**Hand-over after the visit: painting robot for small and mid-size finishing shops**

The customer builds spray booths and sells them from a catalogue to shops that coat furniture, machine housings and vehicle parts. He wants a six-axis electric robot arm to offer with them, about 200 a year. His buyers watch the price but will not accept a toy: middle of the market.

**Work**
- Carries 8 kg of spray gun and fittings. Reach is 2715 mm, from the upright axis to the start of the wrist.
- The gun may load the last three axes with 30, 15 and 10 N m.
- Long straight strokes across the front of the robot at 1 m/s, gun square to the panel. The wrist must not slow down or flip in mid-stroke.
- Main axes at least 130°/s, wrist axes at least 450°/s; swing at least 150° to either side.
- Returns to a taught point within 1 mm.

**Place**
- Bolted to the booth floor. Foot and sockets fit a patch of 700 × 700 mm.
- Not over 500 kg. Moved on forks of 100 × 45 mm, and through a door 2 m high with the forearm level.
- Solvent vapour and overspray all round, 0 to 40 °C, IP65. Nothing electrical in the arm may light the vapour.
- Three-phase 400 V, about 4 kW in ordinary work. Amplifiers and control stand in a cabinet outside the booth.
- Gun brackets fit ISO 9409-1-31.5-4-M5. Paint hoses run along the outside of the arm.

**Who makes it**
The maker has a general machine shop with assembly and paint. He buys from the usual trade suppliers: plastics moulders, sheet-metal and welding shops, forges, foundries, gear cutters, rubber firms, extruders, electronics assemblers, and dealers in motors, reducers and bearings.

---

## What a stroke across a panel asks

Three needs shape the arm: reach with little weight at the far end, a wrist that stays free in front of the robot, and no spark in the vapour.

| Choice | Taken | Left | Why it loses |
|---|---|---|---|
| Links | 980 upper arm, 1570 forearm | two of 1275 | elbow top at 550 + 1275 + 262 = 2087 mm, over the door |
| Wrist | pitch, yaw, roll, each square to the last | roll, pitch, roll | first and last axes line up when the gun points along the forearm, in the middle of a stroke |
| Wrist motors | in the elbow | at the wrist | with gearboxes, 17 kg at 1.57 m adds 260 N m to J3 and 425 N m to J2 |
| J1 motor | beside the axis | on the axis | blocks the cable way |
| Arm's weight | carried by J2 | spring balancer | must follow 230° of swing, in overspray |
| Vapour | purged rooms | flameproof motors | heavier, and plugs and encoders still need protection |

Reach is 165 + 980 + √(1565² + 120²) = 2715 mm. The wrist's first and last axes are parallel only when J5 stands at ±90°, with the gun pointing sideways.

## What each axis must hold

Estimated masses are 50 kg for the upper arm, 84 kg for elbow and forearm, and 5 kg for the moving wrist. The forearm's centre of mass is taken 0.28 m ahead of J3. All of this wants weighing.

| Axis | Need | Rated / peak, N m | Speed |
|---|---|---|---|
| J1 | about 320 kg m² to start | 950 / 2450 | 150°/s |
| J2 | 9.81 × (50×0.4 + 84×1.26 + 5×2.6 + 8×2.7) ≈ 1570 N m, stretched level | 1570 / 3920 | 145°/s |
| J3 | 9.81 × (84×0.28 + 5×1.65 + 8×1.73) ≈ 450 N m | 784 / 1960 | 150°/s |
| J4 | 30 N m and the wrist's weight | 45 / 80 | 500°/s |
| J5 | 15 N m | 25 / 50 | 500°/s |
| J6 | 10 N m | 12 / 25 | 720°/s |

J1 reaches full speed in 2.62 × 320 / 2450 ≈ 0.34 s at peak torque. J2's 4.5 kW motor could give 21.5 × 129 = 2770 N m before losses, so its reducer sets the limit.

J1's reducer also carries the tilt. J2's peak and the arm's weight 165 mm ahead of the axis make about 3920 + 240 = 4160 N m. We specify main bearings for 4400. The arm's thrust at the J2 axis comes on top as it starts, so the control limits J2's acceleration to keep the sum below that.

## A hollow shoulder

J1's reducer is hollow. A 28-tooth pinion on the offset motor drives its 90-tooth centre gear. A steel sleeve through the middle keeps grease off the cables, and acetal bushes leave them a 46 mm throat.

J2 and J3 each have motor and reducer on one axis, with the arm screwed to the output. Their stops are horns on the motor flanges with soft aluminium cups. J2's peak torque puts 3920 / 0.159 = 24.7 kN on a cup of 352 mm², or 70 MPa. In an overrun the cup folds at about 352 × 190 = 67 kN and is replaced. That is 10,600 N m at J2. For a moment J1's bearings must stand 10,600 + 240 = 10,840 N m with the arm's thrust on top, and at 4400 they miss it. Their maker's limit for a single shock has to be found, and if need be a larger reducer and neck.

## Three shafts in one forearm

Three 750 W motors sit behind the J3 axis, where they help to balance the forearm. Two toothed belts and a jaw coupling drive nested steel tubes of 55, 40 and 30 mm, each with a 2 mm wall. Mitre gears turn each corner of the wrist. The axes are therefore coupled: the control adds J4's motion to J5's motor, and both to J6's.

The forearm is a 105 × 5 aluminium tube between cast ends. If the wrist jams with the upper arm upright, J1's peak pushes it sideways with 2450 / 1.73 = 1420 N. The tube's rear end then sees 1420 × 1.14 = 1620 N m, or 43 MPa, and the weld of the nearer hose pad 1420 × 0.94 = 1335 N m, or 36 MPa. Welded 6061-T6 yields at about 115 MPa. Nearer J1's axis the push grows, and at 1.73 × 43 / 115 = 0.65 m the tube's rear weld gets there, so the control must hold J1's torque down inside that radius, which wants a test.

## Vapour outside, air inside

Air at 2 bar enters the elbow through a 2 mm nozzle, about 80 l/min. It returns through conduit, turret and base to an outlet with a flow and pressure switch. If flow fails, the cabinet cuts the supply of motors, brakes and encoders; taking off the torque alone would leave the encoders live. A timer, set at certification, restores it only once fresh air has swept every room. The encoders' back-up cell and the purge switch stay live, and without intrinsically safe circuits they miss the brief: barriers, and wires kept apart from the rest, have to be worked out. FKM gaskets, 1.2 mm thick, are squeezed to 1 mm. Forearm and wrist hold no electrics.

The harness leaves the turret in a 53 mm conduit. It slides through an oval guide at each end of the upper arm and is gripped once between them, so that each joint's bend and twist spread over more than a metre.

## Materials and processes at 200 a year

Sand patterns suit this volume. They ask for draft, fairly even walls, and openings that hold the cores; these openings also serve for assembly.

| Pieces | Material | Process |
|---|---|---|
| Base | cast iron | sand cast, milled |
| Base ring, turret, J2 flange | ductile iron | sand cast, milled |
| Upper arm, elbow, J3 flange, forearm ends, motor cover, wrist case, knuckles | aluminium A356 | sand cast, milled or turned |
| Forearm tube and its hose pads | 6061-T6 | sawn, pads milled; welded together and to the tube's ends |
| Long shafts | S355 | drawn tube, turned ends; welded, then ground |
| Cross and drop shafts, spindle, gear locknuts, tool flange, stop pin | 42CrMo4 | turned from tempered bar or tube |
| Mitre gears, J1 pinion | 16MnCr5 | teeth milled or hobbed, case-hardened |
| Pulleys | 7075-T6 | turned, grooves milled, hard anodised |
| Motor plate, lantern, cup, conduit clamp, J6 housing | 6061-T6 | milled or turned; motor plate laser-cut first |
| Stop cups | 6063-T6 | turned |
| J1 stop | S355 | plasma-cut, milled |
| Shoulder cover | DC01, S235 | laser-cut plate, sawn hood, spun cap, welded |
| Elbow and arm covers, wrist lids | 5052-H32 | laser-cut |
| Floor cover, connector plate, slide, bracket, shims | DC01, S235 | laser-cut; bracket bent |
| Ring nuts, pulley nuts, spacers, posts, cable sleeve | C45 | turned |
| J4 seal sleeve | stainless 420 | turned, hardened, ground |
| Conduit guides, sleeve bushes | acetal | milled, turned |
| Gaskets | FKM | die-cut |
| Zero marks | stainless 304 | laser-cut |
| Battery board | FR4 | circuit board |

Motors with brakes and absolute encoders, reducers, bearings, seals, belts, coupling, conduit and sockets are bought.

## Building it, and getting back in

The order is base and ring, turret with its reducer, J1 drive, J2 drive, upper arm, elbow, then the forearm with its shafts. Belts and wrist drives enter through the elbow's back. A hand in the top window guides the belts onto their pulleys, and jack screws tension them. Wrist, harness and covers follow.

The J3 motor comes out through the opening under the elbow once the J4 drive is removed. Its brake goes with it, as J2's does with the J2 motor, so a hoist or fork truck first takes the arm in a sling, on the side to which it would fall. With the upper arm leaning forward and the forearm level, the sling goes round the forearm tube 0.5 m ahead of J3. There it bears at most 1570 / 1.48 = 1060 N for J2 and 450 / 0.5 = 900 N for J3. A sling for 500 kg must still go into the box. A service loop lets the connector plate come 200 mm off with everything plugged.

## Check against the brief

| Target | Verdict |
|---|---|
| 8 kg, 2715 mm | reach met; payload to be tested, as at full stretch J2 needs its whole rated torque, and about 20 N m more with 30 N m on J4; if the mean over real strokes passes 1570, J2 needs a larger reducer |
| 30, 15, 10 N m | met one axis at a time on rated torque: 45, 25, 12; missed together: J5's load can add to J4's drive, and its belt is to be tested for that; 30 + 15 + 4 for the wrist's weight = 49 N m passes its rated 45, so its mitre gears must be recalculated; J6's load can add to J5's drive, where 15 + 10 = 25 N m takes the whole rating and leaves none for the wrist's weight, so its gears must be recalculated too |
| Strokes at 1 m/s, no flip | met on geometry; wrist singular only at J5 = ±90°, which a gun square to a panel in front never reaches; 1 m from J1's axis, J1 and J5 turn at 1 rad/s = 57°/s, of 150 and 500 |
| 130 and 450°/s | met: 145 and 500 at the slowest axes, one wrist axis at a time |
| Swing 150° | met: 175° |
| Return within 1 mm | to be tested; wrist play alone may reach 2.3 mrad × 166 + 4.3 mrad × 90 ≈ 0.8 mm at the flange, and each arcminute of play in J1's reducer adds 0.29 mrad × 2880 ≈ 0.8 mm; if points approached from one side still miss, gearboxes with less play are needed |
| 500 kg | met by estimate: 450 kg; to be added up again if J1 or J2 gets a larger reducer |
| 700 × 700 mm patch | met: 534 × 627 with sockets, on four M20 anchors |
| 2 m door | met: 1792 mm |
| Forks 100 × 45 | met: pockets 109 × 58 |
| IP65, 0 to 40 °C, vapour | vapour missed until back-up cell and purge switch have intrinsically safe circuits; the rest to be tested, and all of it certified |
| 400 V, 4 kW | voltage met; power to be measured |
| Tool face | met: four M5 on 31.5 mm, with a 20 mm recess and a 5 mm pin hole, both to be finished to H7 |
| Paint hoses outside | met: two tapped pads for clips on the upper arm, and two welded to the forearm tube, which by itself has no hold for them |
| Middle price | not costed |

Weak spots still open:
- **Conduit.** It bends tightly at the ends of J2 and J3 travel. It is a wearing part, checked at each service. Its radius there has to be compared with its maker's least; if it is tighter, the guides or the travel must change.
- **J4 belt.** At 80 N m it pulls 80 / 0.0586 = 1370 N, which takes 1370 / 2 = 685 N off one strand. At 400 N a strand that one would go slack, so each is drawn to 800 N. That loads the gearbox's bearings with 2 × 800 = 1600 N, and they are specified for 1900; the pin under the jack screw is hardened for it. The J5 belt, at 50 N m, loses 427 N and is drawn to 500. Tooth jump must be tested.
- **J3 cups.** By estimate a cup 26 mm long takes up 330 J, barely the energy of a full-speed overrun. Ours are 32 mm long, with 29 mm of hollow instead of 23, and take 330 × 29 / 23 ≈ 415 J, at the cost of 3° of travel at each end. A crush test decides.
- **J6 in a hard brake stop.** The brake can pass up to 2.5 × 25 ≈ 62 N m, against a peak of 25. The inner shaft's front serration and the small bearings are overloaded for a moment, and want inspection after type tests. Before those, the drive needs a weaker brake, or a stronger serration and bearings.
- **Castings.** The thick rim under the elbow may hold a void. X-ray the first ones; a void calls for a riser or a chill there.

The model below still lacks four things: the intrinsically safe circuits, J1 bearings for an overrun, the recalculated mitre gears, and a J6 drive that bears its own brake. It can't be released before they are settled.

design.py (build123d, millimetres) builds the pieces and their assembly, and ends with product, the parts list, where each made piece names the folder of its shop programs. Part 1 of 4:

FILE: design.py
"""Six-axis painting robot with an offset wrist: 8 kg payload, 2715 mm reach. It faces -y."""

import functools
import math
from collections import namedtuple

from build123d import *


# ---------------------------------------------------------------- how sizes are written down

Holes = namedtuple("Holes", "name plane points d depth kind head", defaults=("drill", None))  # kind: drill, tap, ream, sink; head: counterbore (d, depth)
Bore = namedtuple("Bore", "name plane steps leads", defaults=(None,))  # steps: (d, depth) from the mouth inward; leads: how many have a lead-in
Round = namedtuple("Round", "outside inside")  # corners (d, z) of a turned piece
Motor = namedtuple("Motor", "frame corners stack brake cap cap_d pilot pilot_h circle screw flange shaft shaft_l key end_screw rotor socket")
Cycloid = namedtuple("Cycloid", "ring pilot pilot_l core depth output carrier points screw out_circle out_count out_screw hub pinion")
Mitre = namedtuple("Mitre", "teeth width web back back_d bore")
Key = namedtuple("Key", "w h depth length")  # depth: of the seat in the shaft
Spline = namedtuple("Spline", "d count start end play")  # it starts at the shaft's end; play: on each flank
Snap = namedtuple("Snap", "groove wide thick wall z")  # a snap ring for a bore: its groove's d and width, its own section, and the flank that it bears on
Stop = namedtuple("Stop", "angle horn cup radius z spread")  # cup: d, wall, length; its middle lies at that radius and z, spread degrees from the horn
Hub = namedtuple("Hub", "d z stop travel depth lugs")  # travel: of the stop round the hub; lugs: their outlines (y, z), so deep
Jack = namedtuple("Jack", "angle aside lug tip thick")  # along that angle and so far aside: the ends of the lug, and the tip of the screw

PITCH = {3: 0.5, 4: 0.7, 5: 0.8, 6: 1, 8: 1.25, 10: 1.5, 12: 1.75, 16: 2}
CLEAR = {3: 3.4, 4: 4.5, 5: 5.5, 6: 6.6, 8: 9, 10: 11, 12: 13.5, 20: 22}
CAP_HEAD = {3: (5.5, 2.5), 4: (7, 3), 5: (8.5, 4), 6: (10, 5), 8: (13, 6), 10: (16, 8), 12: (18, 10)}  # ISO 4762: head, key
LEAD_IN = 0.5
SLIP = 0.04  # a spigot is so much under its bore
PRESS = 0.03  # an N7 seat is so much under its bearing
LIGHT_PRESS = 0.012  # the same for a thin ring, ground N6 or m5
NIP = 0.02  # the rings on a journal stand so much proud of it: an outer gear clamps them, and still seats flat on its end
SPLINE_DEPTH, SPLINE_ROOT_R, SPLINE_FLANK, SPLINE_HUB_H, GEAR_PLAY, PULLEY_PLAY = 1.4, 1.1, 30, 0.8, 0.01, 0.025  # serrations of the wrist's hubs
GAUGE_HOLE = (4, 5)  # reamed d, depth: at an axis's zero, the two pins of a gauge drop into one on each side of the joint


def circle_of(count, d, start=0):
    return [polar(d / 2, start + 360 * k / count) for k in range(count)]


def polar(r, angle):
    return r * math.cos(math.radians(angle)), r * math.sin(math.radians(angle))


def grid(xs, ys):
    return [(x, y) for y in ys for x in xs]


def box(x0, x1, y0, y1, r=0):
    return [(x0, y0, r), (x1, y0, r), (x1, y1, r), (x0, y1, r)]


def facing(way, x=0, y=0, z=0):
    """A face that looks that way; on upright faces the second coordinate is the height."""
    normal, across = {"+X": ((1, 0, 0), (0, 1, 0)), "-X": ((-1, 0, 0), (0, -1, 0)), "+Y": ((0, 1, 0), (-1, 0, 0)),
                      "-Y": ((0, -1, 0), (1, 0, 0)), "+Z": ((0, 0, 1), (1, 0, 0)), "-Z": ((0, 0, -1), (1, 0, 0))}[way]
    return Plane((x, y, z), across, normal)


def radial(d, angle, axis=Plane.XY):
    """A face on the side of a drum that stands on that plane; its first coordinate runs along the drum."""
    return Plane(axis.location * Plane((*polar(d / 2, angle), 0), (0, 0, 1), (*polar(1, angle), 0)).location)


def gauge_hole(d, angle, along, axis=Plane.XY):
    return Holes("zero gauge", radial(d, angle, axis), [(along, 0)], *GAUGE_HOLE)


def stepped(start, outside, inside=(), edge=LEAD_IN):
    """A turned piece from steps (d, end) and cones (d, end, blend radius). Square edges get a lead-in, except at grooves."""
    chains = []
    for steps, sign in ((outside, 1), (inside, -1)):
        size = [-math.inf, *(sign * s[0] for s in steps), -math.inf]
        ends = [start, *(s[1] for s in steps)]
        groove = [False, *(size[k] > size[k + 1] < size[k + 2] and ends[k + 1] - ends[k] <= 4 for k in range(len(steps))), False]
        chain = []
        for k, (d, end, *blend) in enumerate(steps):
            before, after = (0 if groove[j] else max(0, min(edge, (size[k + 1] - size[j]) / 4, (end - ends[k]) / 2.5)) for j in (k, k + 2))
            if not blend:
                chain += [(d - 2 * sign * before, ends[k]), (d, ends[k] + before)] if before else [(d, ends[k])]
            if blend or k + 1 < len(steps) and len(steps[k + 1]) == 3:
                chain.append((d, end, *blend))
            else:
                chain += [(d, end - after), (d - 2 * sign * after, end)] if after else [(d, end)]
        chains.append(chain)
    return Round(*chains)


# ---------------------------------------------------------------- axes

J2_AHEAD, J2_HEIGHT = 165, 550
UPPER_ARM = 980
FOREARM_RISE, FOREARM = 120, 1565
J4_TO_J5, J5_TO_J6, J6_TO_FLANGE = 120, 140, 90
J2_RANGE, J3_RANGE = (-150, 80), (-77, 122)
RING_X = -220  # the seat of both bright reducer rings

# ---------------------------------------------------------------- bought drives

J1_MOTOR = Motor(130, 165, 128, 42, 35, 76, 110, 6, 145, 8, 12, 22, 55, Key(8, 7, 4, 36), 8, 76, 90)  # 3 kW
J2_MOTOR = Motor(180, 230, 180, 55, 40, 96, 114.3, 4, 200, 12, 18, 35, 79, Key(10, 8, 5, 56), 8, 110, 80)  # 4.5 kW
J3_MOTOR = Motor(130, 165, 140, 42, 35, 76, 110, 6, 145, 8, 12, 22, 55, Key(8, 7, 4, 36), 8, 76, 95)  # 2 kW
WRIST_MOTOR = Motor(80, 104, 82, 33, 25, 60, 70, 3, 90, 5, 8, 19, 35, Key(6, 6, 3.5, 22), 0, 46, 56)  # 750 W
SOCKET_HEIGHT = 10
J2_GEAR = Cycloid(280, 239, 12, 200, 62, 190, 176, circle_of(12, 260), 12, 160, 12, 12, 55, 30)  # RV-160E class
J3_GEAR = Cycloid(222, 188, 10, 156, 42, 150, 136, circle_of(16, 206, 180 / 16), 8, 120, 6, 12, 40, 24)  # RV-80E class
RING_T, OUTPUT_FACE, INPUT_SEAT = 20, -42, -26
J1_RATIO, J2_RATIO, J3_RATIO, PLANET_RATIO = 36.75, 129, 121, 25
J1_FOOT, J1_RING, J1_TOP = 196, (213, 235), 272  # heights of the hollow reducer, the largest that the neck takes
J1_OUTPUT_D, J1_CARRIER_D, J1_PILOT_D, J1_RING_D, J1_HOLLOW = 200, 190, 228, 266, 94
CASE_GROOVE_Z, J1_FACE_RING, HUB_FACE_RING = (3.5, 6.2), 111, 83  # the reducers' O-ring grooves
J1_CASE_POINTS, J1_OUTPUT_POINTS = circle_of(14, 247), circle_of(12, 146)
J1_MODULE, J1_PINION_TEETH, J1_WHEEL_TEETH, J1_WHEEL_Z = 2, 28, 90, (285, 303)
J1_MOTOR_ANGLE, J1_MOTOR_Z = 112, 345
J1_MOTOR_AT = polar(J1_MODULE * (J1_PINION_TEETH + J1_WHEEL_TEETH) / 2, J1_MOTOR_ANGLE)
BACKLASH = 0.1  # off each spur tooth; these mesh ahead of the reducers
PLANET_D, PLANET_L, PLANET_PILOT, PLANET_SHAFT, PLANET_COLLAR, PLANET_END, PLANET_CIRCLE = 80, 100, 60, 20, 18, 48, 70
PLANET_POINTS, PLANET_KEY = circle_of(4, PLANET_CIRCLE, 45), Key(6, 6, 3.5, 28)
BEARINGS = {"6902": (15, 28, 7), "6804": (20, 32, 7), "6807": (35, 47, 7), "6809": (45, 58, 7), "6814": (70, 90, 10),
            "71814": (70, 90, 10), "71909": (45, 68, 12), "71904": (20, 37, 9)}

# ---------------------------------------------------------------- base (heights from the floor)

FOOT_QUARTER, FOOT_T = [(267, 212, 12), (198, 293, 30), (125, 293, 30), (70, 256, 60)], 32
CONE_FOOT_D, CONE_TOP_D, CONE_H, DECK_D, DECK_Z = 476, 376, 138, 334, 150
FORK_X, FORK_Y, FORK_TOP = (118, 264), (166, 115), 125
TUNNEL = (142, 251, 55, 113, 6)
BOX_HALF, BOX_BACK, BOX_TOP, BOX_RECESS = 156, 300, 185, (144, 215)  # recess: half width, and where it ends
BASE_WALL, BASE_FLOOR, BASE_CEILING, BASE_ROOM_HALF = 15, 26, 124, 129
SOLE_RELIEF, FORK_RELIEF, FLOOR_BOSS_D = ((-226, 226, -206, 206, 70), 13), ((143, 244, -138, 138, 16), 42), 262  # outline and depth
SOLE_RIB = (30, 2)  # wide, and how far above the floor: it stiffens the base and feeds the cover's boss
BASE_WINDOW = (-118, 118, 46, 160, 12)
PANEL, PANEL_T = (-142, 142, 26, 180, 8), 4
GASKET_SHEET, GASKET_T = 1.2, 1  # free and squeezed
PANEL_POINTS = grid((-131, -44, 44, 131), (36, 170)) + grid((-131, 131), (103,))
FLOOR_HOLE_D, FLOOR_COVER_D, FLOOR_COVER_T, FLOOR_RECESS, FLOOR_POINTS = 190, 232, 3, 10, circle_of(6, 212)
RING_POINTS, RING_SPIGOT_D, RING_PLAY = circle_of(12, 306, 15), 230, 0.3
# The J1 stop bears the drive's peak torque unharmed. In a crash its trunk bends at about 28 kN, takes up the arm's energy, and is changed.
FIN_Y, FIN_T, FIN_W, FIN_H, FIN_R, FIN_FOOT, FIN_TRUNK, FIN_POINTS = 230, 9, 40, 86, 4, (120, 18), (18, 58), grid((-48, -26, 26, 48), (0,))
FIN_PAD, FIN_BOSS_Z = (-66, 66, FIN_Y - 25, FIN_Y + 25, 8), 157
BASE_ANCHORS = Holes("anchor holes", facing("+Z", z=FOOT_T), grid((-185, 185), (-245, 245)), CLEAR[20], FOOT_T, head=(42, 2))
BASE_DOWELS = Holes("floor dowel holes", facing("-Z"), [(-232, 196), (232, 196)], 12, FOOT_T, "ream")
BASE_SEAT = Bore("ring seat", facing("+Z", z=DECK_Z), [(RING_SPIGOT_D, 10)])
BASE_RING_TAPS = Holes("ring screws", facing("+Z", z=DECK_Z), RING_POINTS, 10, 20, "tap")
BASE_FIN_TAPS = Holes("stop screws", facing("+Z", y=FIN_Y, z=BOX_TOP + 3), FIN_POINTS, 12, 20, "tap")
BASE_RECESS = Bore("cover recess", facing("-Z"), [(FLOOR_COVER_D + 4, FLOOR_RECESS)])
BASE_FLOOR_TAPS = Holes("cover screws", facing("-Z", z=FLOOR_RECESS), FLOOR_POINTS, 6, 10, "tap")
BASE_PANEL_TAPS = Holes("plate screws", facing("+Y", y=BOX_BACK), PANEL_POINTS, 6, 10, "tap")

SLEEVE_D, SLEEVE_BORE, SLEEVE_SEAT, SLEEVE_POINTS = 62, 55, 172, circle_of(4, 82, 45)
BASE_RING = stepped(142, [(RING_SPIGOT_D - RING_PLAY, DECK_Z), (330, 184), (286, 200)], [(170, SLEEVE_SEAT), (66, J1_FOOT), (J1_OUTPUT_D, 200)], 1)
RING_HOLES = Holes("ring screws", facing("+Z", z=184), RING_POINTS, CLEAR[10], 34, head=(18, 11))
RING_WITNESS = Holes("witness of the zero mark", RING_HOLES.plane, [(-155, 0)], 3, 2)
RING_OUTPUT_HOLES = Holes("reducer screws", facing("-Z", z=SLEEVE_SEAT), J1_OUTPUT_POINTS, CLEAR[12], J1_FOOT - SLEEVE_SEAT)
RING_SLEEVE_TAPS = Holes("sleeve screws", facing("-Z", z=SLEEVE_SEAT), SLEEVE_POINTS, 5, 10, "tap")
RING_GREASE_ANGLE, RING_GREASE_R = 15, 42  # the old grease leaves under the reducer, beside the sleeve
RING_GREASE = Holes("grease outlet", radial(280, RING_GREASE_ANGLE), [(192, 0)], 10, 12, "tap")  # on a milled flat
RING_GREASE_WAYS = [Holes("grease way", radial(250, RING_GREASE_ANGLE), [(191, 0)], 6, 250 / 2 - RING_GREASE_R),
                    Holes("grease way", facing("+Z", z=J1_FOOT), [polar(RING_GREASE_R, RING_GREASE_ANGLE)], 8, 10)]
# The base's clip hangs on a bracket under the ring, with its eye on the J1 axis and its screw toward the connector plate's window
BRACKET_T, BRACKET_FACE, BRACKET_FOOT, BASE_CLIP_AT = 5, 14.5, (84, 102, -36), (24, 75)  # face: its y; foot: x from, to, and y of its end; clip: x, z
BRACKET_LEG = [(BRACKET_FOOT[1], 64, 20), (17, 64, 3), (17, 86, 3), (60, 86, 10), (BRACKET_FOOT[0], 112, 10)]  # (x, z)
BRACKET_TAP = Holes("clip screw", facing("+Y", BASE_CLIP_AT[0], BRACKET_FACE, BASE_CLIP_AT[1]), [(0, 0)], 6, BRACKET_T, "tap")
RING_BRACKET_TAPS = Holes("bracket screws", facing("-Z", z=142), [(93, 13), (93, 27)], 6, 11, "tap")
SLEEVE_ENDS, BUSH_SEAT, BUSH_L = (168, 352), 57, 7
SLEEVE = stepped(SLEEVE_ENDS[0], [(94, SLEEVE_SEAT), (66 - SLIP, 181), (62.8, 183.7), (66 - SLIP, 194), (SLEEVE_D, SLEEVE_ENDS[1])],
                 [(BUSH_SEAT, SLEEVE_ENDS[0] + BUSH_L + 1), (SLEEVE_BORE, SLEEVE_ENDS[1] - BUSH_L - 1), (BUSH_SEAT, SLEEVE_ENDS[1])], 0.8)
BUSH = Round([(BUSH_SEAT - 1, -BUSH_L), (BUSH_SEAT + 0.1, 1 - BUSH_L), (BUSH_SEAT + 0.1, 0), (66, 0), (66, 7), (64, 8)],
             [(52, -BUSH_L), (46, -2, 6), (46, 4, 6), (58, 8)])  # one in each mouth keeps the harness off the steel
SLEEVE_HOLES = Holes("screws", facing("-Z", z=SLEEVE_ENDS[0]), SLEEVE_POINTS, CLEAR[5], 4)

SOCKET_AT, SOCKET_CUT, SOCKET_POINTS = [(-42, 72), (-42, 132)], (82, 35), grid((-51.5, 51.5), (-16, 16))  # size 16B housings
EARTH_AT, EXHAUST_AT, AIR_AT, SOCKET_BACK = (30, 62), (62, 64), (98, 64), 11
AIR_BORE, EXHAUST_BORE, MANIFOLD_L = 6, 9, 44
BOARD_AT, BOARD, BOARD_POINTS, BOARD_LIFT = (70, 122), (80, 60, 1.6), grid((-35, 35), (-25, 25)), 8
CELL_AT, CELL_PEGS = (0, 18), [(-23.25, 6), (23.25, -6)]  # AA holder

# ---------------------------------------------------------------- turret (heights from the floor)

NECK_D, NECK_Z, COLLAR_D, COLLAR_Z = 278, 203, 300, 318
TURRET_SIDE = [(-316, 393, 118), (218, 393, 50), (218, 702, 50), (-316, 702, 150)]  # (y, z, radius)
TURRET_STATIONS = [(-167, 15), (-164, 8), (-156, 3.5), (0, 0), (175, 4)]  # (x, inset)
TURRET_WALL, TURRET_RIM, TURRET_PAD_X, WELL_Z = 12, 25, -170, 341
SLANT = Plane((6, 0, J2_HEIGHT), (0, 1, 0), (1, 0, 1))  # the cover's seat
COVER_T, HOOD_D, HOOD_T, HOOD_END, CAP_H, CAP_R = 3, 232, 2, 182, 16, 12
COVER_POINTS = [(-302, -45), (-290, 80), (-225, 178), (-110, 199), (30, 199), (160, 199), (204, 70), (204, -70), (160, -201), (50, -201), (-70, -201), (-175, -201), (-262, -165)]
LOBES = [([(0, -30, 118), (0, -116, 90)], (282, 350)), ([(0, -20, 112), (0, -82, 80)], (212, 300))]  # outline, heights; the lower one holds the stop pin
LUG_SIDE, LUG_HALF = [(-110, 330), (-186, 330), (-196, 410), (-110, 410)], 42
FLOOR_RIB = (-20, 20, -156, -124, 8)  # from the J2 axis: it ties the J2 ring to the neck, and feeds it
J1_PIN_Y, J1_PIN_Z, J1_PIN_D, J1_PIN_SUNK = -159, 256, 32, 39
OUTLET, OUTLET_PAD_D = Plane(facing("+Y", y=221, z=456).location * Rot(0, 0, -40)), 108  # the conduit's bend points down to the arm's side
FITTING_POINTS, FITTING_HOLE, FITTING_L, FITTING_T, FITTING_D, FITTING_BORE = circle_of(4, 71, 45), 54, 32, 5, 62, 46
BEND_R, BEND_FLANGE, BEND_POINTS = 40, (-34, 34, -43, 43, 8), grid((-26, 26), (-36, 36))
ZERO_MARK, J1_MARK = (30, 24, 2), facing("-X", -143, 0, 224)
TURRET_J1_SEAT = Bore("J1 reducer seat", facing("-Z", z=NECK_Z), [(J1_RING_D + 2, J1_RING[1] - NECK_Z), (J1_PILOT_D, J1_TOP + 5 - NECK_Z), (216, 105), (90 - PRESS, 115), (82, 120), (72, 142)])
TURRET_SEAL_SEAT = Bore("sleeve seal seat", facing("+Z", z=J1_MOTOR_Z), [(80, 9)])
TURRET_J1_TAPS = Holes("J1 case screws", facing("-Z", z=J1_RING[1]), J1_CASE_POINTS, 10, 20, "tap")
TURRET_MOTOR_SEAT = Bore("J1 motor seat", facing("+Z", *J1_MOTOR_AT, J1_MOTOR_Z), [(J1_MOTOR.pilot, 8), (62, 69)])
J1_MOTOR_CORD = 2.5  # the J1 motor shuts the grease room with its own shaft seal and an O-ring under its pilot
TURRET_MOTOR_TAPS = Holes("J1 motor screws", TURRET_MOTOR_SEAT.plane, circle_of(4, J1_MOTOR.circle, 45), 8, 15, "tap")
TURRET_POST_TAP = Holes("cable post", Plane((-140, -5, 530), SLANT.x_dir, SLANT.z_dir), [(0, 0)], 8, 16, "tap", (17, 2))  # high up, for a long twist
TURRET_J2_SEAT = Bore("J2 flange seat", facing("-X", TURRET_PAD_X, -J2_AHEAD, J2_HEIGHT), [(236, 32)])
TURRET_J2_TAPS = Holes("J2 ring screws", TURRET_J2_SEAT.plane, J2_GEAR.points, 12, 23, "tap")
TURRET_COVER_TAPS = Holes("cover screws", SLANT, COVER_POINTS, 6, 10, "tap")
TURRET_OUTLET = Bore("conduit way", OUTLET, [(FITTING_HOLE, 20)])
TURRET_OUTLET_TAPS = Holes("fitting screws", OUTLET, BEND_POINTS, 4, 9, "tap")
TURRET_PIN_SEAT = Bore("stop pin seat", facing("-Y", 0, J1_PIN_Y - 4, J1_PIN_Z), [(J1_PIN_D + 6, 4), (J1_PIN_D, J1_PIN_SUNK + 4)])
TURRET_GREASE = Holes("grease inlet", facing("-Y", 0, -206, 296), [(0, 0)], 10, 12, "tap", (18, 2))
TURRET_GREASE_WAY = Holes("grease way", TURRET_GREASE.plane, [(0, 0)], 8.5, 100)
STOP_PIN = stepped(-J1_PIN_SUNK, [(J1_PIN_D + 0.06, 0), (25, 36, 0), (25, 67, 0), (21, 69, 0)], edge=1)  # pressed in
STOP_PIN_TAP = Holes("for a puller", facing("+Z", z=STOP_PIN.outside[-1][1]), [(0, 0)], 8, 14, "tap")

# ---------------------------------------------------------------- motor flanges of J2 and J3 (z from the ring's seat)

J2_FLANGE_D, J2_FLANGE_T, J2_MOTOR_Z = 286, 50, 96
J3_FLANGE_D, J3_FLANGE_T, J3_MOTOR_Z = 228, 38, 70
J2_GREASE_ANGLE, J3_GREASE_ANGLE, J2_GAUGE_ANGLE = 135, 176, 51
J3_MOTOR_TURN = 30  # brings three of its screws before the motor cover's opening
# Each stop is a horn cast on its flange, with a soft aluminium cup on either side. A cup bears the drive's peak torque unharmed (25 kN at J2, 16 at J3).
# In an overrun it folds at about 67 or 26 kN, takes up 1660 or 415 J, and is changed. The horns' rows: z, inner x and half width, outer x and half width.
J2_STOP = Stop(268, [(-68, 137, 19.5, 175.5, 31), (-33, 136, 20.5, 176.5, 32.5), (0, 133, 39, 177.5, 36), (15, 133, 38, 177, 35.5), (49, 134, 33, 145, 26)], (32, 4, 48), 159, -51, 17)
J3_STOP = Stop(236, [(-56, 109, 15, 134, 21), (-33, 108, 15.5, 134.5, 22), (0, 102, 40, 135.5, 25), (15, 102, 39, 135, 24.5), (37, 104, 33, 116, 18)], (20, 2.5, 32), 123, -45, 15)
CUP_FLOOR, HORN_GAP, OVERRUN = 3, 1.5, 2  # the gap to the reducer's ring; degrees from the end of a range to the stop


def cast_rim(section, thick):
    """The flange with its rim as cast, drafted from the ring's seat."""
    d = max(c[0] for c in section.outside)
    return section._replace(outside=[(d, 0), (d - thick / 25, thick), *section.outside[4:]])


def flange_holes(gear, motor, d, thick, motor_z, grease_angle, turn=0):
    return [Holes("ring screws", facing("-Z"), gear.points, CLEAR[gear.screw], thick),
            Holes("motor screws", facing("+Z", z=motor_z), circle_of(4, motor.circle, 45 + turn), motor.screw, motor.screw + 8, "tap"),
            Holes("grease inlet", radial(d, grease_angle), [(thick - 14, 0)], 10, 14, "tap", (18, 3)),
            Holes("grease way", radial(d, grease_angle), [(thick - 14, 0)], 8.5, (d - gear.core) / 2)]


def cup_taps(stop):
    """One in each flank of the horn."""
    middles = [Plane((*polar(stop.radius, angle), stop.z), (0, 0, 1), (*polar(side, angle + 90), 0)) for side in (1, -1) for angle in [stop.angle + side * stop.spread]]
    return [Holes("stop cup", middle.offset(-stop.cup[2] / 2), [(0, 0)], 6, 11, "tap") for middle in middles]


def stop_cup(stop):
    d, wall, length = stop.cup
    return stepped(0, [(d, length)], [(CLEAR[6], CUP_FLOOR), (d - 2 * wall, length)], 0)


J2_FLANGE_BORES = [(J2_GEAR.pilot, 13), (206, 66), (62, 77), (72, 91), (J2_MOTOR.pilot, J2_MOTOR_Z)]
J3_FLANGE_BORES = [(J3_GEAR.pilot, 11), (162, 46), (48, 51), (62, 63), (J3_MOTOR.pilot, J3_MOTOR_Z)]
J2_FLANGE = cast_rim(stepped(0, [(J2_FLANGE_D, J2_FLANGE_T), (236 - SLIP, 58), (231.2, 62), (236 - SLIP, J2_MOTOR_Z)], J2_FLANGE_BORES, 1), J2_FLANGE_T)
J3_FLANGE = cast_rim(stepped(0, [(J3_FLANGE_D, J3_FLANGE_T), (184 - SLIP, 46), (179.2, 50), (184 - SLIP, J3_MOTOR_Z)], J3_FLANGE_BORES, 1), J3_FLANGE_T)
J2_FLANGE_HOLES = flange_holes(J2_GEAR, J2_MOTOR, J2_FLANGE_D, J2_FLANGE_T, J2_MOTOR_Z, J2_GREASE_ANGLE)
J3_FLANGE_HOLES = flange_holes(J3_GEAR, J3_MOTOR, J3_FLANGE_D, J3_FLANGE_T, J3_MOTOR_Z, J3_GREASE_ANGLE, J3_MOTOR_TURN)
J2_FLANGE_GAUGE, J3_FLANGE_GAUGE = gauge_hole(J2_FLANGE_D, J2_GAUGE_ANGLE, 8), gauge_hole(J3_FLANGE_D, 180, 8)  # J3's lies in line with the slot of the arm's zero mark
J1_PINION_FACE = (40, 62)  # from the motor's face
J1_PINION = stepped(8, [(40, J1_PINION_FACE[0]), (J1_MODULE * (J1_PINION_TEETH + 2), J1_PINION_FACE[1])], [(J1_MOTOR.shaft, 56), (32, J1_PINION_FACE[1])])

# ---------------------------------------------------------------- upper arm (from the J2 axis)

ARM_ROWS = [(5, -313, -402, 132), (245, -304, -397, 110), (490, -296, -390, 94), (735, -287, -383, 86), (975, -283, -380, 104)]  # z, inner x, outer x, half width
ARM_CROWN, ARM_WALL, HUB_X, HUB_FLOOR_X = 20, 13, -254, -285
J2_HUB_D, J3_HUB_D, HUB_WASHER_T = 270, 216, 2.5
LOWER_SCOOP = [(-286, -160), (-388, 30, 500), (-424, 290), (-500, 290), (-500, -160)]  # (x, z, radius)
UPPER_SCOOP = [(-282, 125), (-362, -35, 400), (-410, -230), (-500, -230), (-500, 125)]  # from the J3 axis
LOWER_POCKET, UPPER_POCKET = [(0, 0, 117), (0, 158, 74)], [(0, 0, 89), (0, -108, 50)]  # circles (y, z, radius)
POCKET_FLOORS = (-321, -303)
# Two lugs on each hub meet the stop's cups squarely, with milled faces
HUBS = [Hub(J2_HUB_D, 0, J2_STOP, J2_RANGE, 38, [[(-7, 125), (-6, 176), (0, 177), (20, 175, 6), (80, 100)], [(120, 37), (173, 39, 3), (168, 64, 6), (82, 98)]]),
        Hub(J3_HUB_D, UPPER_ARM, J3_STOP, (-J3_RANGE[1], -J3_RANGE[0]), 24, [[(-4, 100), (-3, 133), (0, 134), (14, 132, 6), (62, 80)], [(85, -56), (124, -55, 3), (131, -36, 6), (100, 20)]])]
LUG_CUTTER = 10
J3_MARK, MARK_FLAT = facing("-Y", -272, -105, UPPER_ARM), (-16, 20, -30, 30)  # it lies on a milled flat, under the hub's round
ARM_GAUGE = gauge_hole(J2_HUB_D, J2_GAUGE_ANGLE, HUB_X - 12, facing("+X"))
HOSE_PADS, HOSE_PAD = [(-418, 262), (-402, 776)], (54, 24)  # for the clips of the paint hoses: (x, z) of each; wide, high
ARM_HOSE_TAPS = [Holes("hose clips", facing("-X", x, 0, z), grid((-15, 15), (0,)), 6, 10, "tap") for x, z in HOSE_PADS]
# The conduit slides through an oval guide over each hub and is gripped once, inside the arm, so that a metre of it shares each joint's bend and twist.
CONDUIT_D, GUIDE_SPAN, GUIDE_W, GUIDE_EAR, GUIDE_WALL = 53, 114, 20, 13, 8
GUIDE_EYE, GUIDE_MOUTH_R, GUIDE_SLEEVE_D = (82, 60), 6, 8
GUIDES = [(4, -4, 20, 0, 4), (-6, UPPER_ARM, 7, 21, 5)]  # foot y, z; lean to the front and outward; spot face
CLAMP_SPAN, CLAMP_W, CLAMP_H, CLAMP_EAR, CLAMP_GRIP, CLAMP_BOSS = 84, 30, 33, 13, 0.6, (15, 32)  # boss: d, high
# The core's middle print leaves a hatch in the arm's inner side, through which the clamp is shut
HATCH, HATCH_D, HATCH_PAD_D, HATCH_LID_D, HATCH_POINTS = facing("+X", -291, 0, 400), 124, 162, 160, circle_of(4, 143, 45)
ARM_HATCH_TAPS = Holes("hatch screws", HATCH, HATCH_POINTS, 6, 11, "tap")
ARM_CLAMP_TAPS = Holes("clamp screws", HATCH.offset(-72), grid((-CLAMP_SPAN / 2, CLAMP_SPAN / 2), (0,)), 6, 14, "tap", (17, 2))
POST_L, CLIP_SIZES, CLIP_T = 104, (26, 26, 14), 2
POST = stepped(-12, [(8, -2.5), (6.2, 0), (15, POST_L)])
POST_TAP, POST_FLATS = Holes("screw", facing("+Z", z=POST_L), [(0, 0)], 6, 12, "tap"), 13
ARM_SEATS = [Bore("reducer seat", facing("+X", HUB_X, 0, z), [(gear.output, HUB_X - RING_X - OUTPUT_FACE)]) for gear, z in ((J2_GEAR, 0), (J3_GEAR, UPPER_ARM))]
ARM_HOLES = [Holes("output screws", facing("-X", HUB_FLOOR_X, 0, z), circle_of(gear.out_count, gear.out_circle, 30), CLEAR[gear.out_screw], RING_X + OUTPUT_FACE - HUB_FLOOR_X)
             for gear, z in ((J2_GEAR, 0), (J3_GEAR, UPPER_ARM))]
# Grease goes in at the motor flange, through the reducer, and out at the middle of the hub
ARM_GREASE = [Holes("grease outlet", holes.plane, [(0, 0)], 10, 12, "tap") for holes in ARM_HOLES]
ARM_GREASE_WAYS = [Holes("grease way", holes.plane, [(0, 0)], 8.5, holes.depth) for holes in ARM_HOLES]
ARM_POST_TAPS = [Holes("guide posts", Plane(Pos(HUB_FLOOR_X, y, z) * Rot(lean, -90 - tilt, 90)).offset(1), grid((-GUIDE_SPAN / 2, GUIDE_SPAN / 2), (0,)), 8, 14 + sunk, "tap", (17, sunk))
                 for y, z, lean, tilt, sunk in GUIDES]

# ---------------------------------------------------------------- elbow (from the J3 axis)

ELBOW_ROWS = [  # x, then circles (y, z, radius): barrel, rear foot, rear top, front top, cove, chin
    (-179, (0, 0, 97), (110, 70, 30), (115, 212, 30), (2, 212, 30), (-77, 168, -50), (-60, 56, 30)),
    (-171, (0, 0, 104), (128, 62, 32), (132, 215, 32), (-12, 214, 33), (-88, 166, -50), (-70, 60, 33)),
    (-122, (0, 0, 105), (220, 40, 24), (220, 224, 24), (-100, 209, 39), (-172, 155, -45), (-122, 76, 39)),
    (-62, (0, 0, 106.5), (221, 39, 24), (221, 225, 24), (-148, 201, 48), (-226, 142, -45), (-168, 66, 44)),
    (0, (0, 0, 108), (222, 38, 25), (222, 226, 25), (-152, 201, 50), (-244, 138, -45), (-171, 64, 46)),
    (150, (0, 0, 105), (220, 40, 24), (220, 224, 24), (-112, 203, 45), (-220, 168, -45), (-169, 66, 44)),
    (198, (0, 0, 102), (219, 41, 23), (219, 222, 23), (-72, 202, 42), (-186, 181, -45), (-160, 68, 42)),
    (211, (0, 0, 90), (205, 48, 20), (205, 212, 20), (-56, 196, 35), (-161, 176, -45), (-136, 72, 35))]
ELBOW_WALL, ELBOW_PAD_X, ELBOW_BACK, ELBOW_TOP, RIM_T = 8, RING_X + J3_FLANGE_T, 250, 252, 15
NOSE_D, NOSE_END, NOSE_BORE, ROOT_POINTS = 212, 265, 126, circle_of(8, 152, 22.5)
CHIN = Plane((148, 0, 0), (0, 1, 0), (math.sin(math.radians(38)), 0, -math.cos(math.radians(38))))  # the black cover's seat
CHIN_OUTLINE, CHIN_RIM, CHIN_T = [(0, -108, 64), (146, 42, 30), (-146, 42, 30)], 19, 6.6
CHIN_POINTS = [(0, -163), (0, 62), *((side * u, v) for u, v in ((67, -108), (121, -31), (160, 57), (80, 62)) for side in (1, -1))]
BLISTER_TOP, BLISTER_H, BLISTER_RIM, BLISTER_WALL = [(0, -70, 42), (45, 10, 20), (-45, 10, 20)], 42, 16, 7
RIB_FACE, RIBS, RIB = Plane((0, *polar(112, 225)), (1, 0, 0), (0, *polar(1, 225))), range(-104, 0, 19), (7, -26, 4)  # under the barrel; rib: wide, from, to
TOP_LID, LID_T = [(-62, 40, 14), (-62, -122, 14), (0, -165, 14), (74, -165, 14), (168, -122, 14), (168, 40, 14)], 3
TOP_POINTS = grid((-52, 18, 88, 158), (30,)) + grid((-52, 158), (-41, -116)) + [(5, -155), (71, -156), (115, -136)]
TOP_WINDOW = [(-42, 20, 6), (-42, -102, 6), (20, -102, 6), (20, -147, 6), (68, -147, 6), (148, -111, 6), (148, 20, 6)]  # over both belts, for a hand and a tension gauge
REAR_LID = (-116, 196, 24, 246, 24)
REAR_POINTS = grid((-165, -80, 5, 90), (34, 237)) + grid((-187, 108), (100, 203))
REAR_WINDOW = (-100, 178, 42, 228, 14)
REAR_NOTCHES = [[(163, 152, 22), (163, 170, 22)], [(114, 47, 12), (126, 47, 12)],  # for the cutter of a motor plate's pad, and the J4 motor's socket
                [(46, 47, 10), (64, 47, 10)], [(16, 224, 10), (42, 224, 10)]]  # for the lugs of the jack screws
INLET = facing("-X", ELBOW_PAD_X, 52, 206)
# Ribs inside the wall join the three rims to each other and to the J3 side, whose risers feed them: outline (x, y), and z of the underside
FEED_RIBS, FEED_RIB_H = [([(-185, 85), (-162, 85), (-162, 141, 20), (-105, 238), (-185, 238)], 190), (box(-174, -50, 20, 40), 229), (box(120, 140, 24, 240), 231),
                         ([(193, 140), (215, 140), (215, 240), (180, 240), (193, 220, 20)], 44), (box(-148, 24, -10, 10), -108)], 20
PLATE_FACE, PLATE_T = 89, 12  # the motor plate's seat ahead of J3
PLATE_POINTS, PLATE_DOWELS = [(-78, 38), (-78, -34), (162, 32), (-4, 88)], [(-80, 20), (164, 50)]  # from the forearm's axis
PLATE_OUTLINE = [(-90, -46, 10), (32, -46, 8), (39, -77, 6), (62, -77, 10), (76, -72, 10), (94, -72, 3), (94, -40), (150, -4), (174, -4, 4), (174, 70, 10), (130, 104, 10), (-20, 104, 10), (-90, 52, 10)]
PLATE_LUGS = [[(-80, 38, 13), (-150, 38, 13), (-150, -34, 13), (-80, -34, 13)], [(163, 32, 13), (215, 32, 13), (215, 50, 13), (163, 50, 13)], [(-4, 88, 12), (-4, 135, 18)]]
PLATE_PADS, PAD_H = [[(-79, 38, 10), (-79, 20, 10)], [(-78, -33, 10), (-78, -35, 10)], [(163, 32, 10), (163, 50, 10)], [(-4, 88, 9), (-4, 87, 9)]], 3
BELT_PITCH, BELT_TEETH, BELT_W, BELT_T, SMALL_TEETH, LARGE_TEETH = 8, (72, 67), 20, 2.6, 32, 46  # HTD 8M-20 for J4 and J5
SMALL_D, LARGE_D = (teeth * BELT_PITCH / math.pi - 1.37 for teeth in (SMALL_TEETH, LARGE_TEETH))
BELT_SPANS = [(teeth - (SMALL_TEETH + LARGE_TEETH) / 2) * BELT_PITCH / 4 for teeth in BELT_TEETH]
BELT_CENTRES = [span + math.sqrt(span**2 - (LARGE_D - SMALL_D) ** 2 / 8) for span in BELT_SPANS]
BELT_ANGLES, GROOVE_R, GROOVE_DEPTH = (-14, 34), 2.7, 3.5  # J4, J5
CUP_AT, SLIDE_AT = (polar(*place) for place in zip(BELT_CENTRES, BELT_ANGLES))
J4_BELT, J5_BELT, PULLEY_W, PULLEY_RIM = 125, 95, 22, 2  # where the teeth begin, ahead of J3
SLIDE_T, SLIDE_ANGLE, SLIDE_TRAVEL = 6, 20, (-12, 2)  # inward to fit a belt, outward to tension it
SLIDE_POINTS, SLIDE_WINDOW = [(49, -17), (-51, 28)], box(-42, 33, -35, 32, 6)
# The J4 gearbox stands forward in a sliding cup, so that its belt too runs over the middle of its shaft.
CUP_D, CUP_BORE, CUP_FLANGE_T, CUP_TRAVEL, CUP_POINTS = 91, 81, 8, (-3.5, 2.5), [(20, 52), (-53, 28), (-53, -28)]
# A jack screw in a lug of cup and slide bears on a pin in the motor plate, and draws the belt taut
JACK_SCREW, JACK_PIN = (4, 25), (6, 18)
CUP_JACK, SLIDE_JACK = Jack(BELT_ANGLES[0], -57, (-58, -44), -64, CUP_FLANGE_T), Jack(SLIDE_ANGLE, 60, (-46, -37), -59, SLIDE_T)


def along(jack, corners):
    """Corners that are given along the jack screw and aside."""
    return [(*tuple(Vector(u, w).rotate(Axis.Z, jack.angle))[:2], *rest) for u, w, *rest in corners]


SLIDE_OUTLINE = along(SLIDE_JACK, [(13, -43, 11), (65, -42, 9), (40, 23, 11), (-24, 55, 11), (SLIDE_JACK.lug[1], 55, 1), (SLIDE_JACK.lug[1], 65, 2),
                                   (SLIDE_JACK.lug[0], 65, 2), (SLIDE_JACK.lug[0], 55, 1), (-53, 55, 4), (-42, -23, 11)])
CUP_OUTLINE = [(0, 0, CUP_D / 2 + 0.5), (*CUP_POINTS[0], 11), (-14, 77, -30), (*CUP_POINTS[1], 11),  # the hollow passes the J5 drive
               *along(CUP_JACK, [(CUP_JACK.lug[0] + 2, -60, 2), (CUP_JACK.lug[1] - 2, -60, 2), (CUP_JACK.lug[1] + 4.5, -54.5, -4.5)])]
CUP_SEAT = SLIDE_T + J5_BELT - J4_BELT  # the plate's back, from the gearbox's face
CUP_ROOM = Bore("gearbox seat", facing("-Z", z=CUP_SEAT - CUP_FLANGE_T), [(CUP_BORE, CUP_FLANGE_T - CUP_SEAT), (PLANET_PILOT + 0.1, CUP_FLANGE_T - CUP_SEAT + SLIDE_T)])
CUP_TURN = -8  # of the gearbox in the cup, which keeps its motor's plug off the cover
CUP_HOLES = Holes("gearbox screws", facing("+Z", z=SLIDE_T), circle_of(4, PLANET_CIRCLE, 45 + CUP_TURN), CLEAR[6], SLIDE_T)
LANTERN_L, COUPLING, COUPLING_D, COUPLING_HUB, COUPLING_BORE = 76, (19, 73), 55, 18, 18  # a jaw coupling of size 24, keyed on both shafts
COUPLING_KEY, COUPLING_KEY_AT = Key(6, 6, 3.5, 20), COUPLING[1] - COUPLING_HUB + 1  # DIN 6885 A, in the inner shaft
COUPLING_TURNS = (0, -20)  # of the rear and the front hub: the front screw faces the gap between two of the lantern's screws
COUPLING_CLAMPS = [Plane(Rot(0, 0, turn) * facing("+Y", -20, 8, z).location) for turn, z in zip(COUPLING_TURNS, (COUPLING[0] + 7, COUPLING[1] - 7))]  # where the screws' heads bear
ELBOW_J3_SEAT = Bore("J3 flange seat", facing("-X", ELBOW_PAD_X), [(184, 26)])
ELBOW_J3_TAPS = Holes("J3 ring screws", ELBOW_J3_SEAT.plane, J3_GEAR.points, 8, 19, "tap")
ELBOW_NOSE_SEAT = Bore("forearm seat", facing("-Y", 0, -NOSE_END, FOREARM_RISE), [(NOSE_BORE, 28)])
ELBOW_NOSE_TAPS = Holes("forearm screws", ELBOW_NOSE_SEAT.plane, ROOT_POINTS, 10, 20, "tap")
ELBOW_NOSE_DOWEL = Holes("forearm dowel", ELBOW_NOSE_SEAT.plane, [(76, 0)], 6, 10, "ream")
ELBOW_PLATE_TAPS = Holes("motor plate screws", facing("+Y", 0, -PLATE_FACE, FOREARM_RISE), [(-x, z) for x, z in PLATE_POINTS], 8, 15, "tap")
ELBOW_PLATE_DOWELS = Holes("motor plate dowels", ELBOW_PLATE_TAPS.plane, [(-x, z) for x, z in PLATE_DOWELS], 6, 10, "ream")
ELBOW_REAR_TAPS = Holes("rear cover screws", facing("+Y", y=ELBOW_BACK), REAR_POINTS, 6, 9.5, "tap")
ELBOW_TOP_TAPS = Holes("top cover screws", facing("+Z", z=ELBOW_TOP), TOP_POINTS, 6, 9.5, "tap")
ELBOW_CHIN_TAPS = Holes("motor cover screws", CHIN, CHIN_POINTS, 6, 9.5, "tap")
ELBOW_DRAIN = Holes("drain plug", Plane((52, -164, -2), (1, 0, 0), (0, *polar(1, 230))), [(0, 0)], 10, 16, "tap", (18, 2))
# With the J4 drive out, the J3 motor is drawn back and tipped out through the chin. A key reaches its top screw through this plugged hole
ELBOW_KEY_HOLE = Holes("key hole", facing("+X", ELBOW_ROWS[-1][0]), J3_FLANGE_HOLES[1].points[:1], 10, 16, "tap", (18, 2))
ELBOW_INLET = Bore("conduit way", INLET, [(FITTING_HOLE, 18)])
ELBOW_INLET_TAPS = Holes("fitting screws", INLET, FITTING_POINTS, 4, 9, "tap")
JACK_PINS = [(x + u, y + v) for (x, y), jack in ((CUP_AT, CUP_JACK), (SLIDE_AT, SLIDE_JACK)) for u, v in along(jack, [(jack.tip - JACK_PIN[0] / 2, jack.aside)])]

PLATE_HOLES = [Holes("fixing screws", facing("+Z", z=PLATE_T), PLATE_POINTS, CLEAR[8], PLATE_T),
               Holes("dowel and jack pins", facing("+Z", z=PLATE_T), PLATE_DOWELS[:1] + JACK_PINS, 6, PLATE_T, "ream"),
               Holes("J6 reducer screws", facing("+Z", z=PLATE_T), PLANET_POINTS, CLEAR[6], PLATE_T, head=(11, 6.5)),
               Holes("cable post", facing("+Z", z=PLATE_T), [(-72, 0)], 8, PLATE_T, "tap"),
               Holes("purge nozzle", facing("+Z", z=PLATE_T), [(-45, 62)], 6, PLATE_T, "tap"),
               Holes("tension screws", facing("+Z", z=PLATE_T), [(x + u, y + v) for (x, y), points in ((SLIDE_AT, SLIDE_POINTS), (CUP_AT, CUP_POINTS)) for u, v in points], 8, PLATE_T, "tap")]
PLATE_SEAT = Bore("lantern seat", facing("+Z", z=PLATE_T), [(54, PLATE_T)])
LANTERN = stepped(0, [(84, LANTERN_L), (54 - SLIP, LANTERN_L + 5)], [(PLANET_PILOT, LANTERN_L - 3), (48, LANTERN_L + 5)])
LANTERN_HOLES = Holes("screws", facing("-Z"), PLANET_POINTS, CLEAR[6], LANTERN_L)
LANTERN_WINDOW = (COUPLING_CLAMPS[1].origin.Z - PLATE_FACE + PLATE_T + LANTERN_L, 11, 15, 8)  # over the coupling's front screw: z, wide, half span, floor
SMALL_PULLEY = stepped(PLANET_COLLAR - PLANET_END + PULLEY_W + 2, [(32, -PULLEY_RIM), (87, 0), (SMALL_D, PULLEY_W), (32, PULLEY_W + 2.5)], [(PLANET_SHAFT, PULLEY_W + 2.5)])

# ---------------------------------------------------------------- forearm: rear ends ahead of J3, front ends back from J4

# Forearm and shafts are welded between centres and straightened; only then are their seats finished, in line.
WELD_PLAY, WELD_SPIGOT, WELD_CHAMFER = 0.2, 20, 1.5
TUBE_D, TUBE_WALL, ROOT_END, TIP_END, CASE_FACE, FOREARM_BORE = 105, 5, 425, 215, 112, 84
REAR_BEARINGS = {"outer": J4_BELT + PULLEY_W + 6, "middle": J5_BELT + PULLEY_W + 5, "inner": J5_BELT - 3}  # beside the pulleys; their outer rings float
ROOT_GROOVE, TIP_GROOVE = (122.8, 256, 258.7), (96.8, 98, 100.7)  # for O-rings: d, from, to
ROOT_SEAT, TIP_SEAT, TIP_SPIGOT = (90, REAR_BEARINGS["outer"] - 2, REAR_BEARINGS["outer"] + 12), (90, 50.3, 60), 100  # for bearings: d, from, to
# Root and tip are castings; their cones, flutes and hollows stay as cast.
ROOT = stepped(ROOT_SEAT[1], [(102, 251), (NOSE_BORE - SLIP, ROOT_GROOVE[1]), ROOT_GROOVE[::2], (NOSE_BORE - SLIP, NOSE_END), (178, 287), (173, 290, 0), (166, 290, 0), (144, 385, 30),
                              (TUBE_D + 1, 412, 20), (TUBE_D, ROOT_END, 0), (TUBE_D - 2 * TUBE_WALL - WELD_PLAY, ROOT_END + WELD_SPIGOT)], [ROOT_SEAT[::2], (FOREARM_BORE, ROOT_END + WELD_SPIGOT)], 1)
ROOT_HOLLOW = [(0, 256), (FOREARM_BORE, 256), (104, 276, 20), (104, 384, 20), (FOREARM_BORE, 406), (0, 406)]
ROOT_FLUTE = (28, 33, 116)  # d at its floor and at its end, long
ROOT_HOLES = Holes("screws in their flutes", facing("+Z", z=290), ROOT_POINTS, CLEAR[10], 290 - NOSE_END, head=(18, 2))
ROOT_DOWEL = ELBOW_NOSE_DOWEL._replace(plane=facing("-Z", z=NOSE_END))
TIP = stepped(TIP_SEAT[1], [(TIP_SPIGOT - SLIP, TIP_GROOVE[1]), TIP_GROOVE[::2], (TIP_SPIGOT - SLIP, CASE_FACE), (148, 126), (TUBE_D + 1, 188, 60), (TUBE_D, TIP_END, 0),
                            (TUBE_D - 2 * TUBE_WALL - WELD_PLAY, TIP_END + WELD_SPIGOT)], [TIP_SEAT[::2], (FOREARM_BORE, TIP_END + WELD_SPIGOT)], 1)
TIP_HOLLOW = [(0, 114), (FOREARM_BORE, 114), (104, 132, 12), (FOREARM_BORE, 184), (0, 184)]
CASE_POINTS = circle_of(8, 132, 22.5)
TIP_TAPS = Holes("wrist screws", facing("-Z", z=CASE_FACE), CASE_POINTS, 6, 12, "tap")
TIP_DOWEL = Holes("wrist dowel", TIP_TAPS.plane, [(66, 0)], 6, 10, "ream")
# Two pads, welded to the top of the tube, take the clips of the paint hoses
FOREARM_PADS_AT, FOREARM_PAD_TOP = (650, 1100), TUBE_D / 2 + 15
FOREARM_PAD_TAPS = Holes("hose clips", facing("+Y", y=FOREARM_PAD_TOP), grid((0,), (-15, 15)), 6, 10, "tap")
SHAFTS = {"outer": (55, 2, 186, 85), "middle": (40, 2, 150, 70), "inner": (30, 2, 120, 104)}  # tube, wall, rear weld, front weld
# Each hub is serrated, centred on a plain seat behind its serration, and clamped against its bearing by a nut or an end screw.
INNER_SPLINE, MIDDLE_SPLINE = Spline(15, 12, 16, 23, GEAR_PLAY), Spline(35, 24, 23.5, 33, GEAR_PLAY)
PULLEY_NUT_T = 4.5
J4_SPLINE, J5_SPLINE = Spline(70, 48, J4_BELT - PULLEY_NUT_T, J4_BELT + 11, PULLEY_PLAY), Spline(45, 32, J5_BELT - PULLEY_NUT_T, J5_BELT + 11, PULLEY_PLAY)
GEAR_NUT, J4_PULLEY_NUT, J5_PULLEY_NUT = (32, 42, 3.5), (65, 80, PULLEY_NUT_T), (40, 53, PULLEY_NUT_T)  # thread of 1 mm pitch, outside, thick
NUT_PIN = 2.5  # holes for a pin spanner


def nut_end(spline, nut):
    """The steps of a nut's thread and its relief."""
    d, _, thick = nut
    return [(d, spline.start + thick), (d - 1.6, spline.start + thick + 1.5)]


def weld_end(name, end):
    """The steps of a collar, its weld chamfer, and the spigot in the tube."""
    d, wall, *welds = SHAFTS[name]
    return [(d, welds[end] - WELD_CHAMFER), (d - 2 * WELD_CHAMFER, welds[end], 0), (d - 2 * wall - WELD_PLAY, welds[end] + WELD_SPIGOT)]


def snap_seat(snap, d, shoulder):
    """The steps of a bearing's seat, with the groove in its mouth."""
    return [(d - LIGHT_PRESS, snap.z), (snap.groove, snap.z + snap.wide), (d - LIGHT_PRESS, shoulder)]


def both_ends(start, steps, middle, span, near=None):
    """These steps, or the near ones, a middle of that diameter, and these steps back."""
    begins = [start, *(z for _, z in steps)]
    return [*(near or steps), (middle, span - begins[-1]), *((d, span - z) for (d, _), z in zip(steps[::-1], begins[-2::-1]))]


INNER_END, INNER_BODY = [(INNER_SPLINE.d, 34), (19, 36)], 22
INNER_TAP = Holes("end screw", facing("-Z", z=INNER_SPLINE.start), [(0, 0)], 6, 14, "tap")
MIDDLE_END, MIDDLE_BODY, MIDDLE_SEAT, MIDDLE_BORE = [*nut_end(MIDDLE_SPLINE, GEAR_NUT), (MIDDLE_SPLINE.d, 47)], 38, (28, 34), 25
OUTER_SPIGOT, OUTER_SEAT, OUTER_BORE, JOURNAL_END = 51, 47, 44, 44 + NIP
# The front bearings locate the middle and the inner shaft, and a snap ring keeps each outer ring on its shoulder. The larger
# snap ring, and a shim behind the smaller, are picked by their thickness for 0.02 of end play at most.
OUTER_SNAP, MIDDLE_SNAP, SNAP_GAP = Snap(48.2, 1.6, 1.5, 2.3, 38.5), Snap(28.8, 1.3, 1.2, 1.75, 24.8), 4  # SB 47 and SB 28
BEARING_SHIM = (24.5, MIDDLE_SEAT[0] - 0.3, 1)  # bore, outside, thick
OUTER_FRONT = stepped(OUTER_SNAP.z - 1, [(OUTER_SPIGOT - SLIP, JOURNAL_END), (70, 60), (76, 65), *weld_end("outer", 1)], [*snap_seat(OUTER_SNAP, OUTER_SEAT, 47), (OUTER_BORE, SHAFTS["outer"][3] + WELD_SPIGOT)])
MIDDLE_FRONT = stepped(MIDDLE_SPLINE.start, [*MIDDLE_END, (MIDDLE_BODY, 60), *weld_end("middle", 1)], [*snap_seat(MIDDLE_SNAP, *MIDDLE_SEAT), (MIDDLE_BORE, SHAFTS["middle"][3] + WELD_SPIGOT)])
INNER_FRONT = stepped(INNER_SPLINE.start, [*INNER_END, (INNER_BODY, 95), *weld_end("inner", 1)])
OUTER_REAR = stepped(J4_SPLINE.start, [*nut_end(J4_SPLINE, J4_PULLEY_NUT), (J4_SPLINE.d, REAR_BEARINGS["outer"] + 10), (76, 168), *weld_end("outer", 0)],
                     [(58, 140), (45, SHAFTS["outer"][2] + WELD_SPIGOT)])
MIDDLE_REAR = stepped(J5_SPLINE.start, [*nut_end(J5_SPLINE, J5_PULLEY_NUT), (J5_SPLINE.d, REAR_BEARINGS["middle"] + 7), (49, 134), *weld_end("middle", 0)],
                      [(32, SHAFTS["middle"][2] + WELD_SPIGOT)])
INNER_REAR = stepped(COUPLING[1] - COUPLING_HUB - 1, [(COUPLING_BORE, REAR_BEARINGS["inner"] - 1), (20 + LIGHT_PRESS, REAR_BEARINGS["inner"] + 7), (23.5, 110), *weld_end("inner", 0)], edge=0.3)
BEARING_SPACER = stepped(44, [(76, 50)], [(70.1, 50)], 0.3)  # picked by its length for the nip: the outer gear clamps the forearm's front bearing through it

# ---------------------------------------------------------------- wrist: each length runs from the point where two axes cross

MITRE_MODULE = 2.5
MITRE_BACKLASH = 0.025  # off each tooth, so 0.05 a mesh; the hardened gears are lapped in pairs
INNER_GEAR, MIDDLE_GEAR, OUTER_GEAR = Mitre(16, 8, 15.5, 23, 32, INNER_SPLINE.d), Mitre(24, 9, 27, 37, 52, MIDDLE_SPLINE.d), Mitre(32, 9, 38, 43.5, 75, OUTER_SPIGOT)
INNER_HUB = [(23, 23), (23, 26)]
# Shims and spacers are picked by their thickness, in steps of 0.02. The one behind a gear sets its mesh's backlash. On each of
# the three short shafts one more, between shoulder and bearing, makes the bearings' span that of their housing, with 0.02 of end play at most.
INNER_SHIM, OUTER_SHIM_T, GEAR_SPACER = (19, 1), 0.5, stepped(0, [(39, 3)], [(MIDDLE_GEAR.bore + 0.1, 3)], 0.3)
END_WASHER = (CLEAR[6], 20, 3)
GEAR_POINTS, GEAR_DOWEL = circle_of(10, 59, 18), [(29.5, 0)]
OUTER_GEAR_HOLES = [Holes("screws", facing("-Z", z=OUTER_GEAR.web), GEAR_POINTS, CLEAR[3], 6, head=(6, 2.6)), Holes("dowel", facing("-Z", z=OUTER_GEAR.web), GEAR_DOWEL, 4, 6, "ream")]
OUTER_FRONT_HOLES = [Holes("gear screws", facing("-Z", z=JOURNAL_END), GEAR_POINTS, 3, 8, "tap"), Holes("gear dowel", facing("-Z", z=JOURNAL_END), GEAR_DOWEL, 4, 6, "ream")]
CASE_D, KNUCKLE_1_D, KNUCKLE_2_D = 116, 88, 70
KNUCKLE_2_ROOM, J4_THREAD, J5_THREAD = 46, 94, 72  # ring nuts M94x1 and M72x1
CASE_OUT, CASE_FLANGE_D, CASE_FLANGE_T = 71, 148, 11
KNUCKLE_1_IN, KNUCKLE_1_OUT, KNUCKLE_2_LEG = 45, 68, 42
TRACK_D, TRACK_SEAT, TRACK_PRESS, TRACK_ENDS = 75, 71, 0.06, (64, J4_TO_J5 - KNUCKLE_1_IN)  # the J4 seal's hardened sleeve, which is also the bearings' shoulder
SEAL_SLEEVE = stepped(TRACK_ENDS[0], [(TRACK_D, TRACK_ENDS[1])], [(TRACK_SEAT, TRACK_ENDS[1])], 0.3)  # ground to length for the nip, to suit its pair of bearings
JOURNAL = stepped(40, [(TRACK_SEAT + TRACK_PRESS, J4_TO_J5 - TRACK_ENDS[0] - 2), (70, J4_TO_J5 - TRACK_ENDS[0] - LEAD_IN, 0), (70, J4_TO_J5 - JOURNAL_END - LEAD_IN, 0),
                       (70 - 2 * LEAD_IN, J4_TO_J5 - JOURNAL_END, 0), (OUTER_SPIGOT - SLIP, J4_TO_J5 - 40)])
CASE_SHIM = (85, TIP_SPIGOT - 0.5, 0.5)  # bore, outside, thick: picked so that the case, seated on its flange, leaves the front bearing 0.02 at most
CASE_SHOULDER = TIP_SEAT[2] - BEARINGS["6814"][2] - CASE_SHIM[2]
MITRE_FACE = Plane((0, 0, 0), (-1, 1, 0), (-1, -1, 0)).offset(4)  # in each elbow the drive comes in along y and leaves along x
OVAL_T = 4
OVAL_POINTS = {d: [p for u, v in quarter for p in grid((-u, u), (-v, v))]
               for d, quarter in ((CASE_D, [(22, 48), (61, 28)]), (KNUCKLE_1_D, [(14, 37), (40, 25)]), (KNUCKLE_2_D, [(26, 22)]))}
CASE_BORES = [Bore("forearm seat", facing("+Y", y=CASE_FACE), [(TIP_SPIGOT, CASE_FACE - CASE_SHOULDER), (86, CASE_FACE)]), Bore("J4 bearing seat", facing("+X", CASE_OUT), [(J4_THREAD, 7), (90, CASE_OUT - 44), (85, 125)])]
CASE_HOLES = Holes("wrist screws", facing("+Y", y=CASE_FACE), CASE_POINTS, CLEAR[6], CASE_FLANGE_T)
CASE_DOWEL = Holes("wrist dowel", CASE_HOLES.plane, [(-x, y) for x, y in TIP_DOWEL.points], 6, CASE_FLANGE_T, "ream")
CASE_GROOVE, KNUCKLE_1_GROOVE = (J4_THREAD + 1, 64, 66), (J5_THREAD + 1, 61, 63)  # thread reliefs: d, from, to
J4_NUT = stepped(64, [(89, 65), (J4_THREAD, 69.3), (J4_THREAD - 2, CASE_OUT + 0.3), (108, 74)], [(81, 68), (85, 74)])
J5_NUT = stepped(61, [(67, 62), (J5_THREAD, 66.3), (J5_THREAD - 2, KNUCKLE_1_OUT + 0.3), (KNUCKLE_1_D, 71)], [(58, 65), (62, 71)])
NUT_SLOT = (7, 3.5)  # wide, deep
KNUCKLE_1_BORES = [Bore("cross shaft seat", facing("+Y", y=J4_TO_J5 - 40), [(OUTER_SEAT, 7), (OUTER_BORE, 34)]), Bore("J5 bearing seat", facing("+X", KNUCKLE_1_OUT), [(J5_THREAD, 7), (68, KNUCKLE_1_OUT - 37), (64.6, 110)]),
                   Bore("gear room", facing("-Y", y=-42), [(66, 80), (OUTER_SEAT, 89)])]
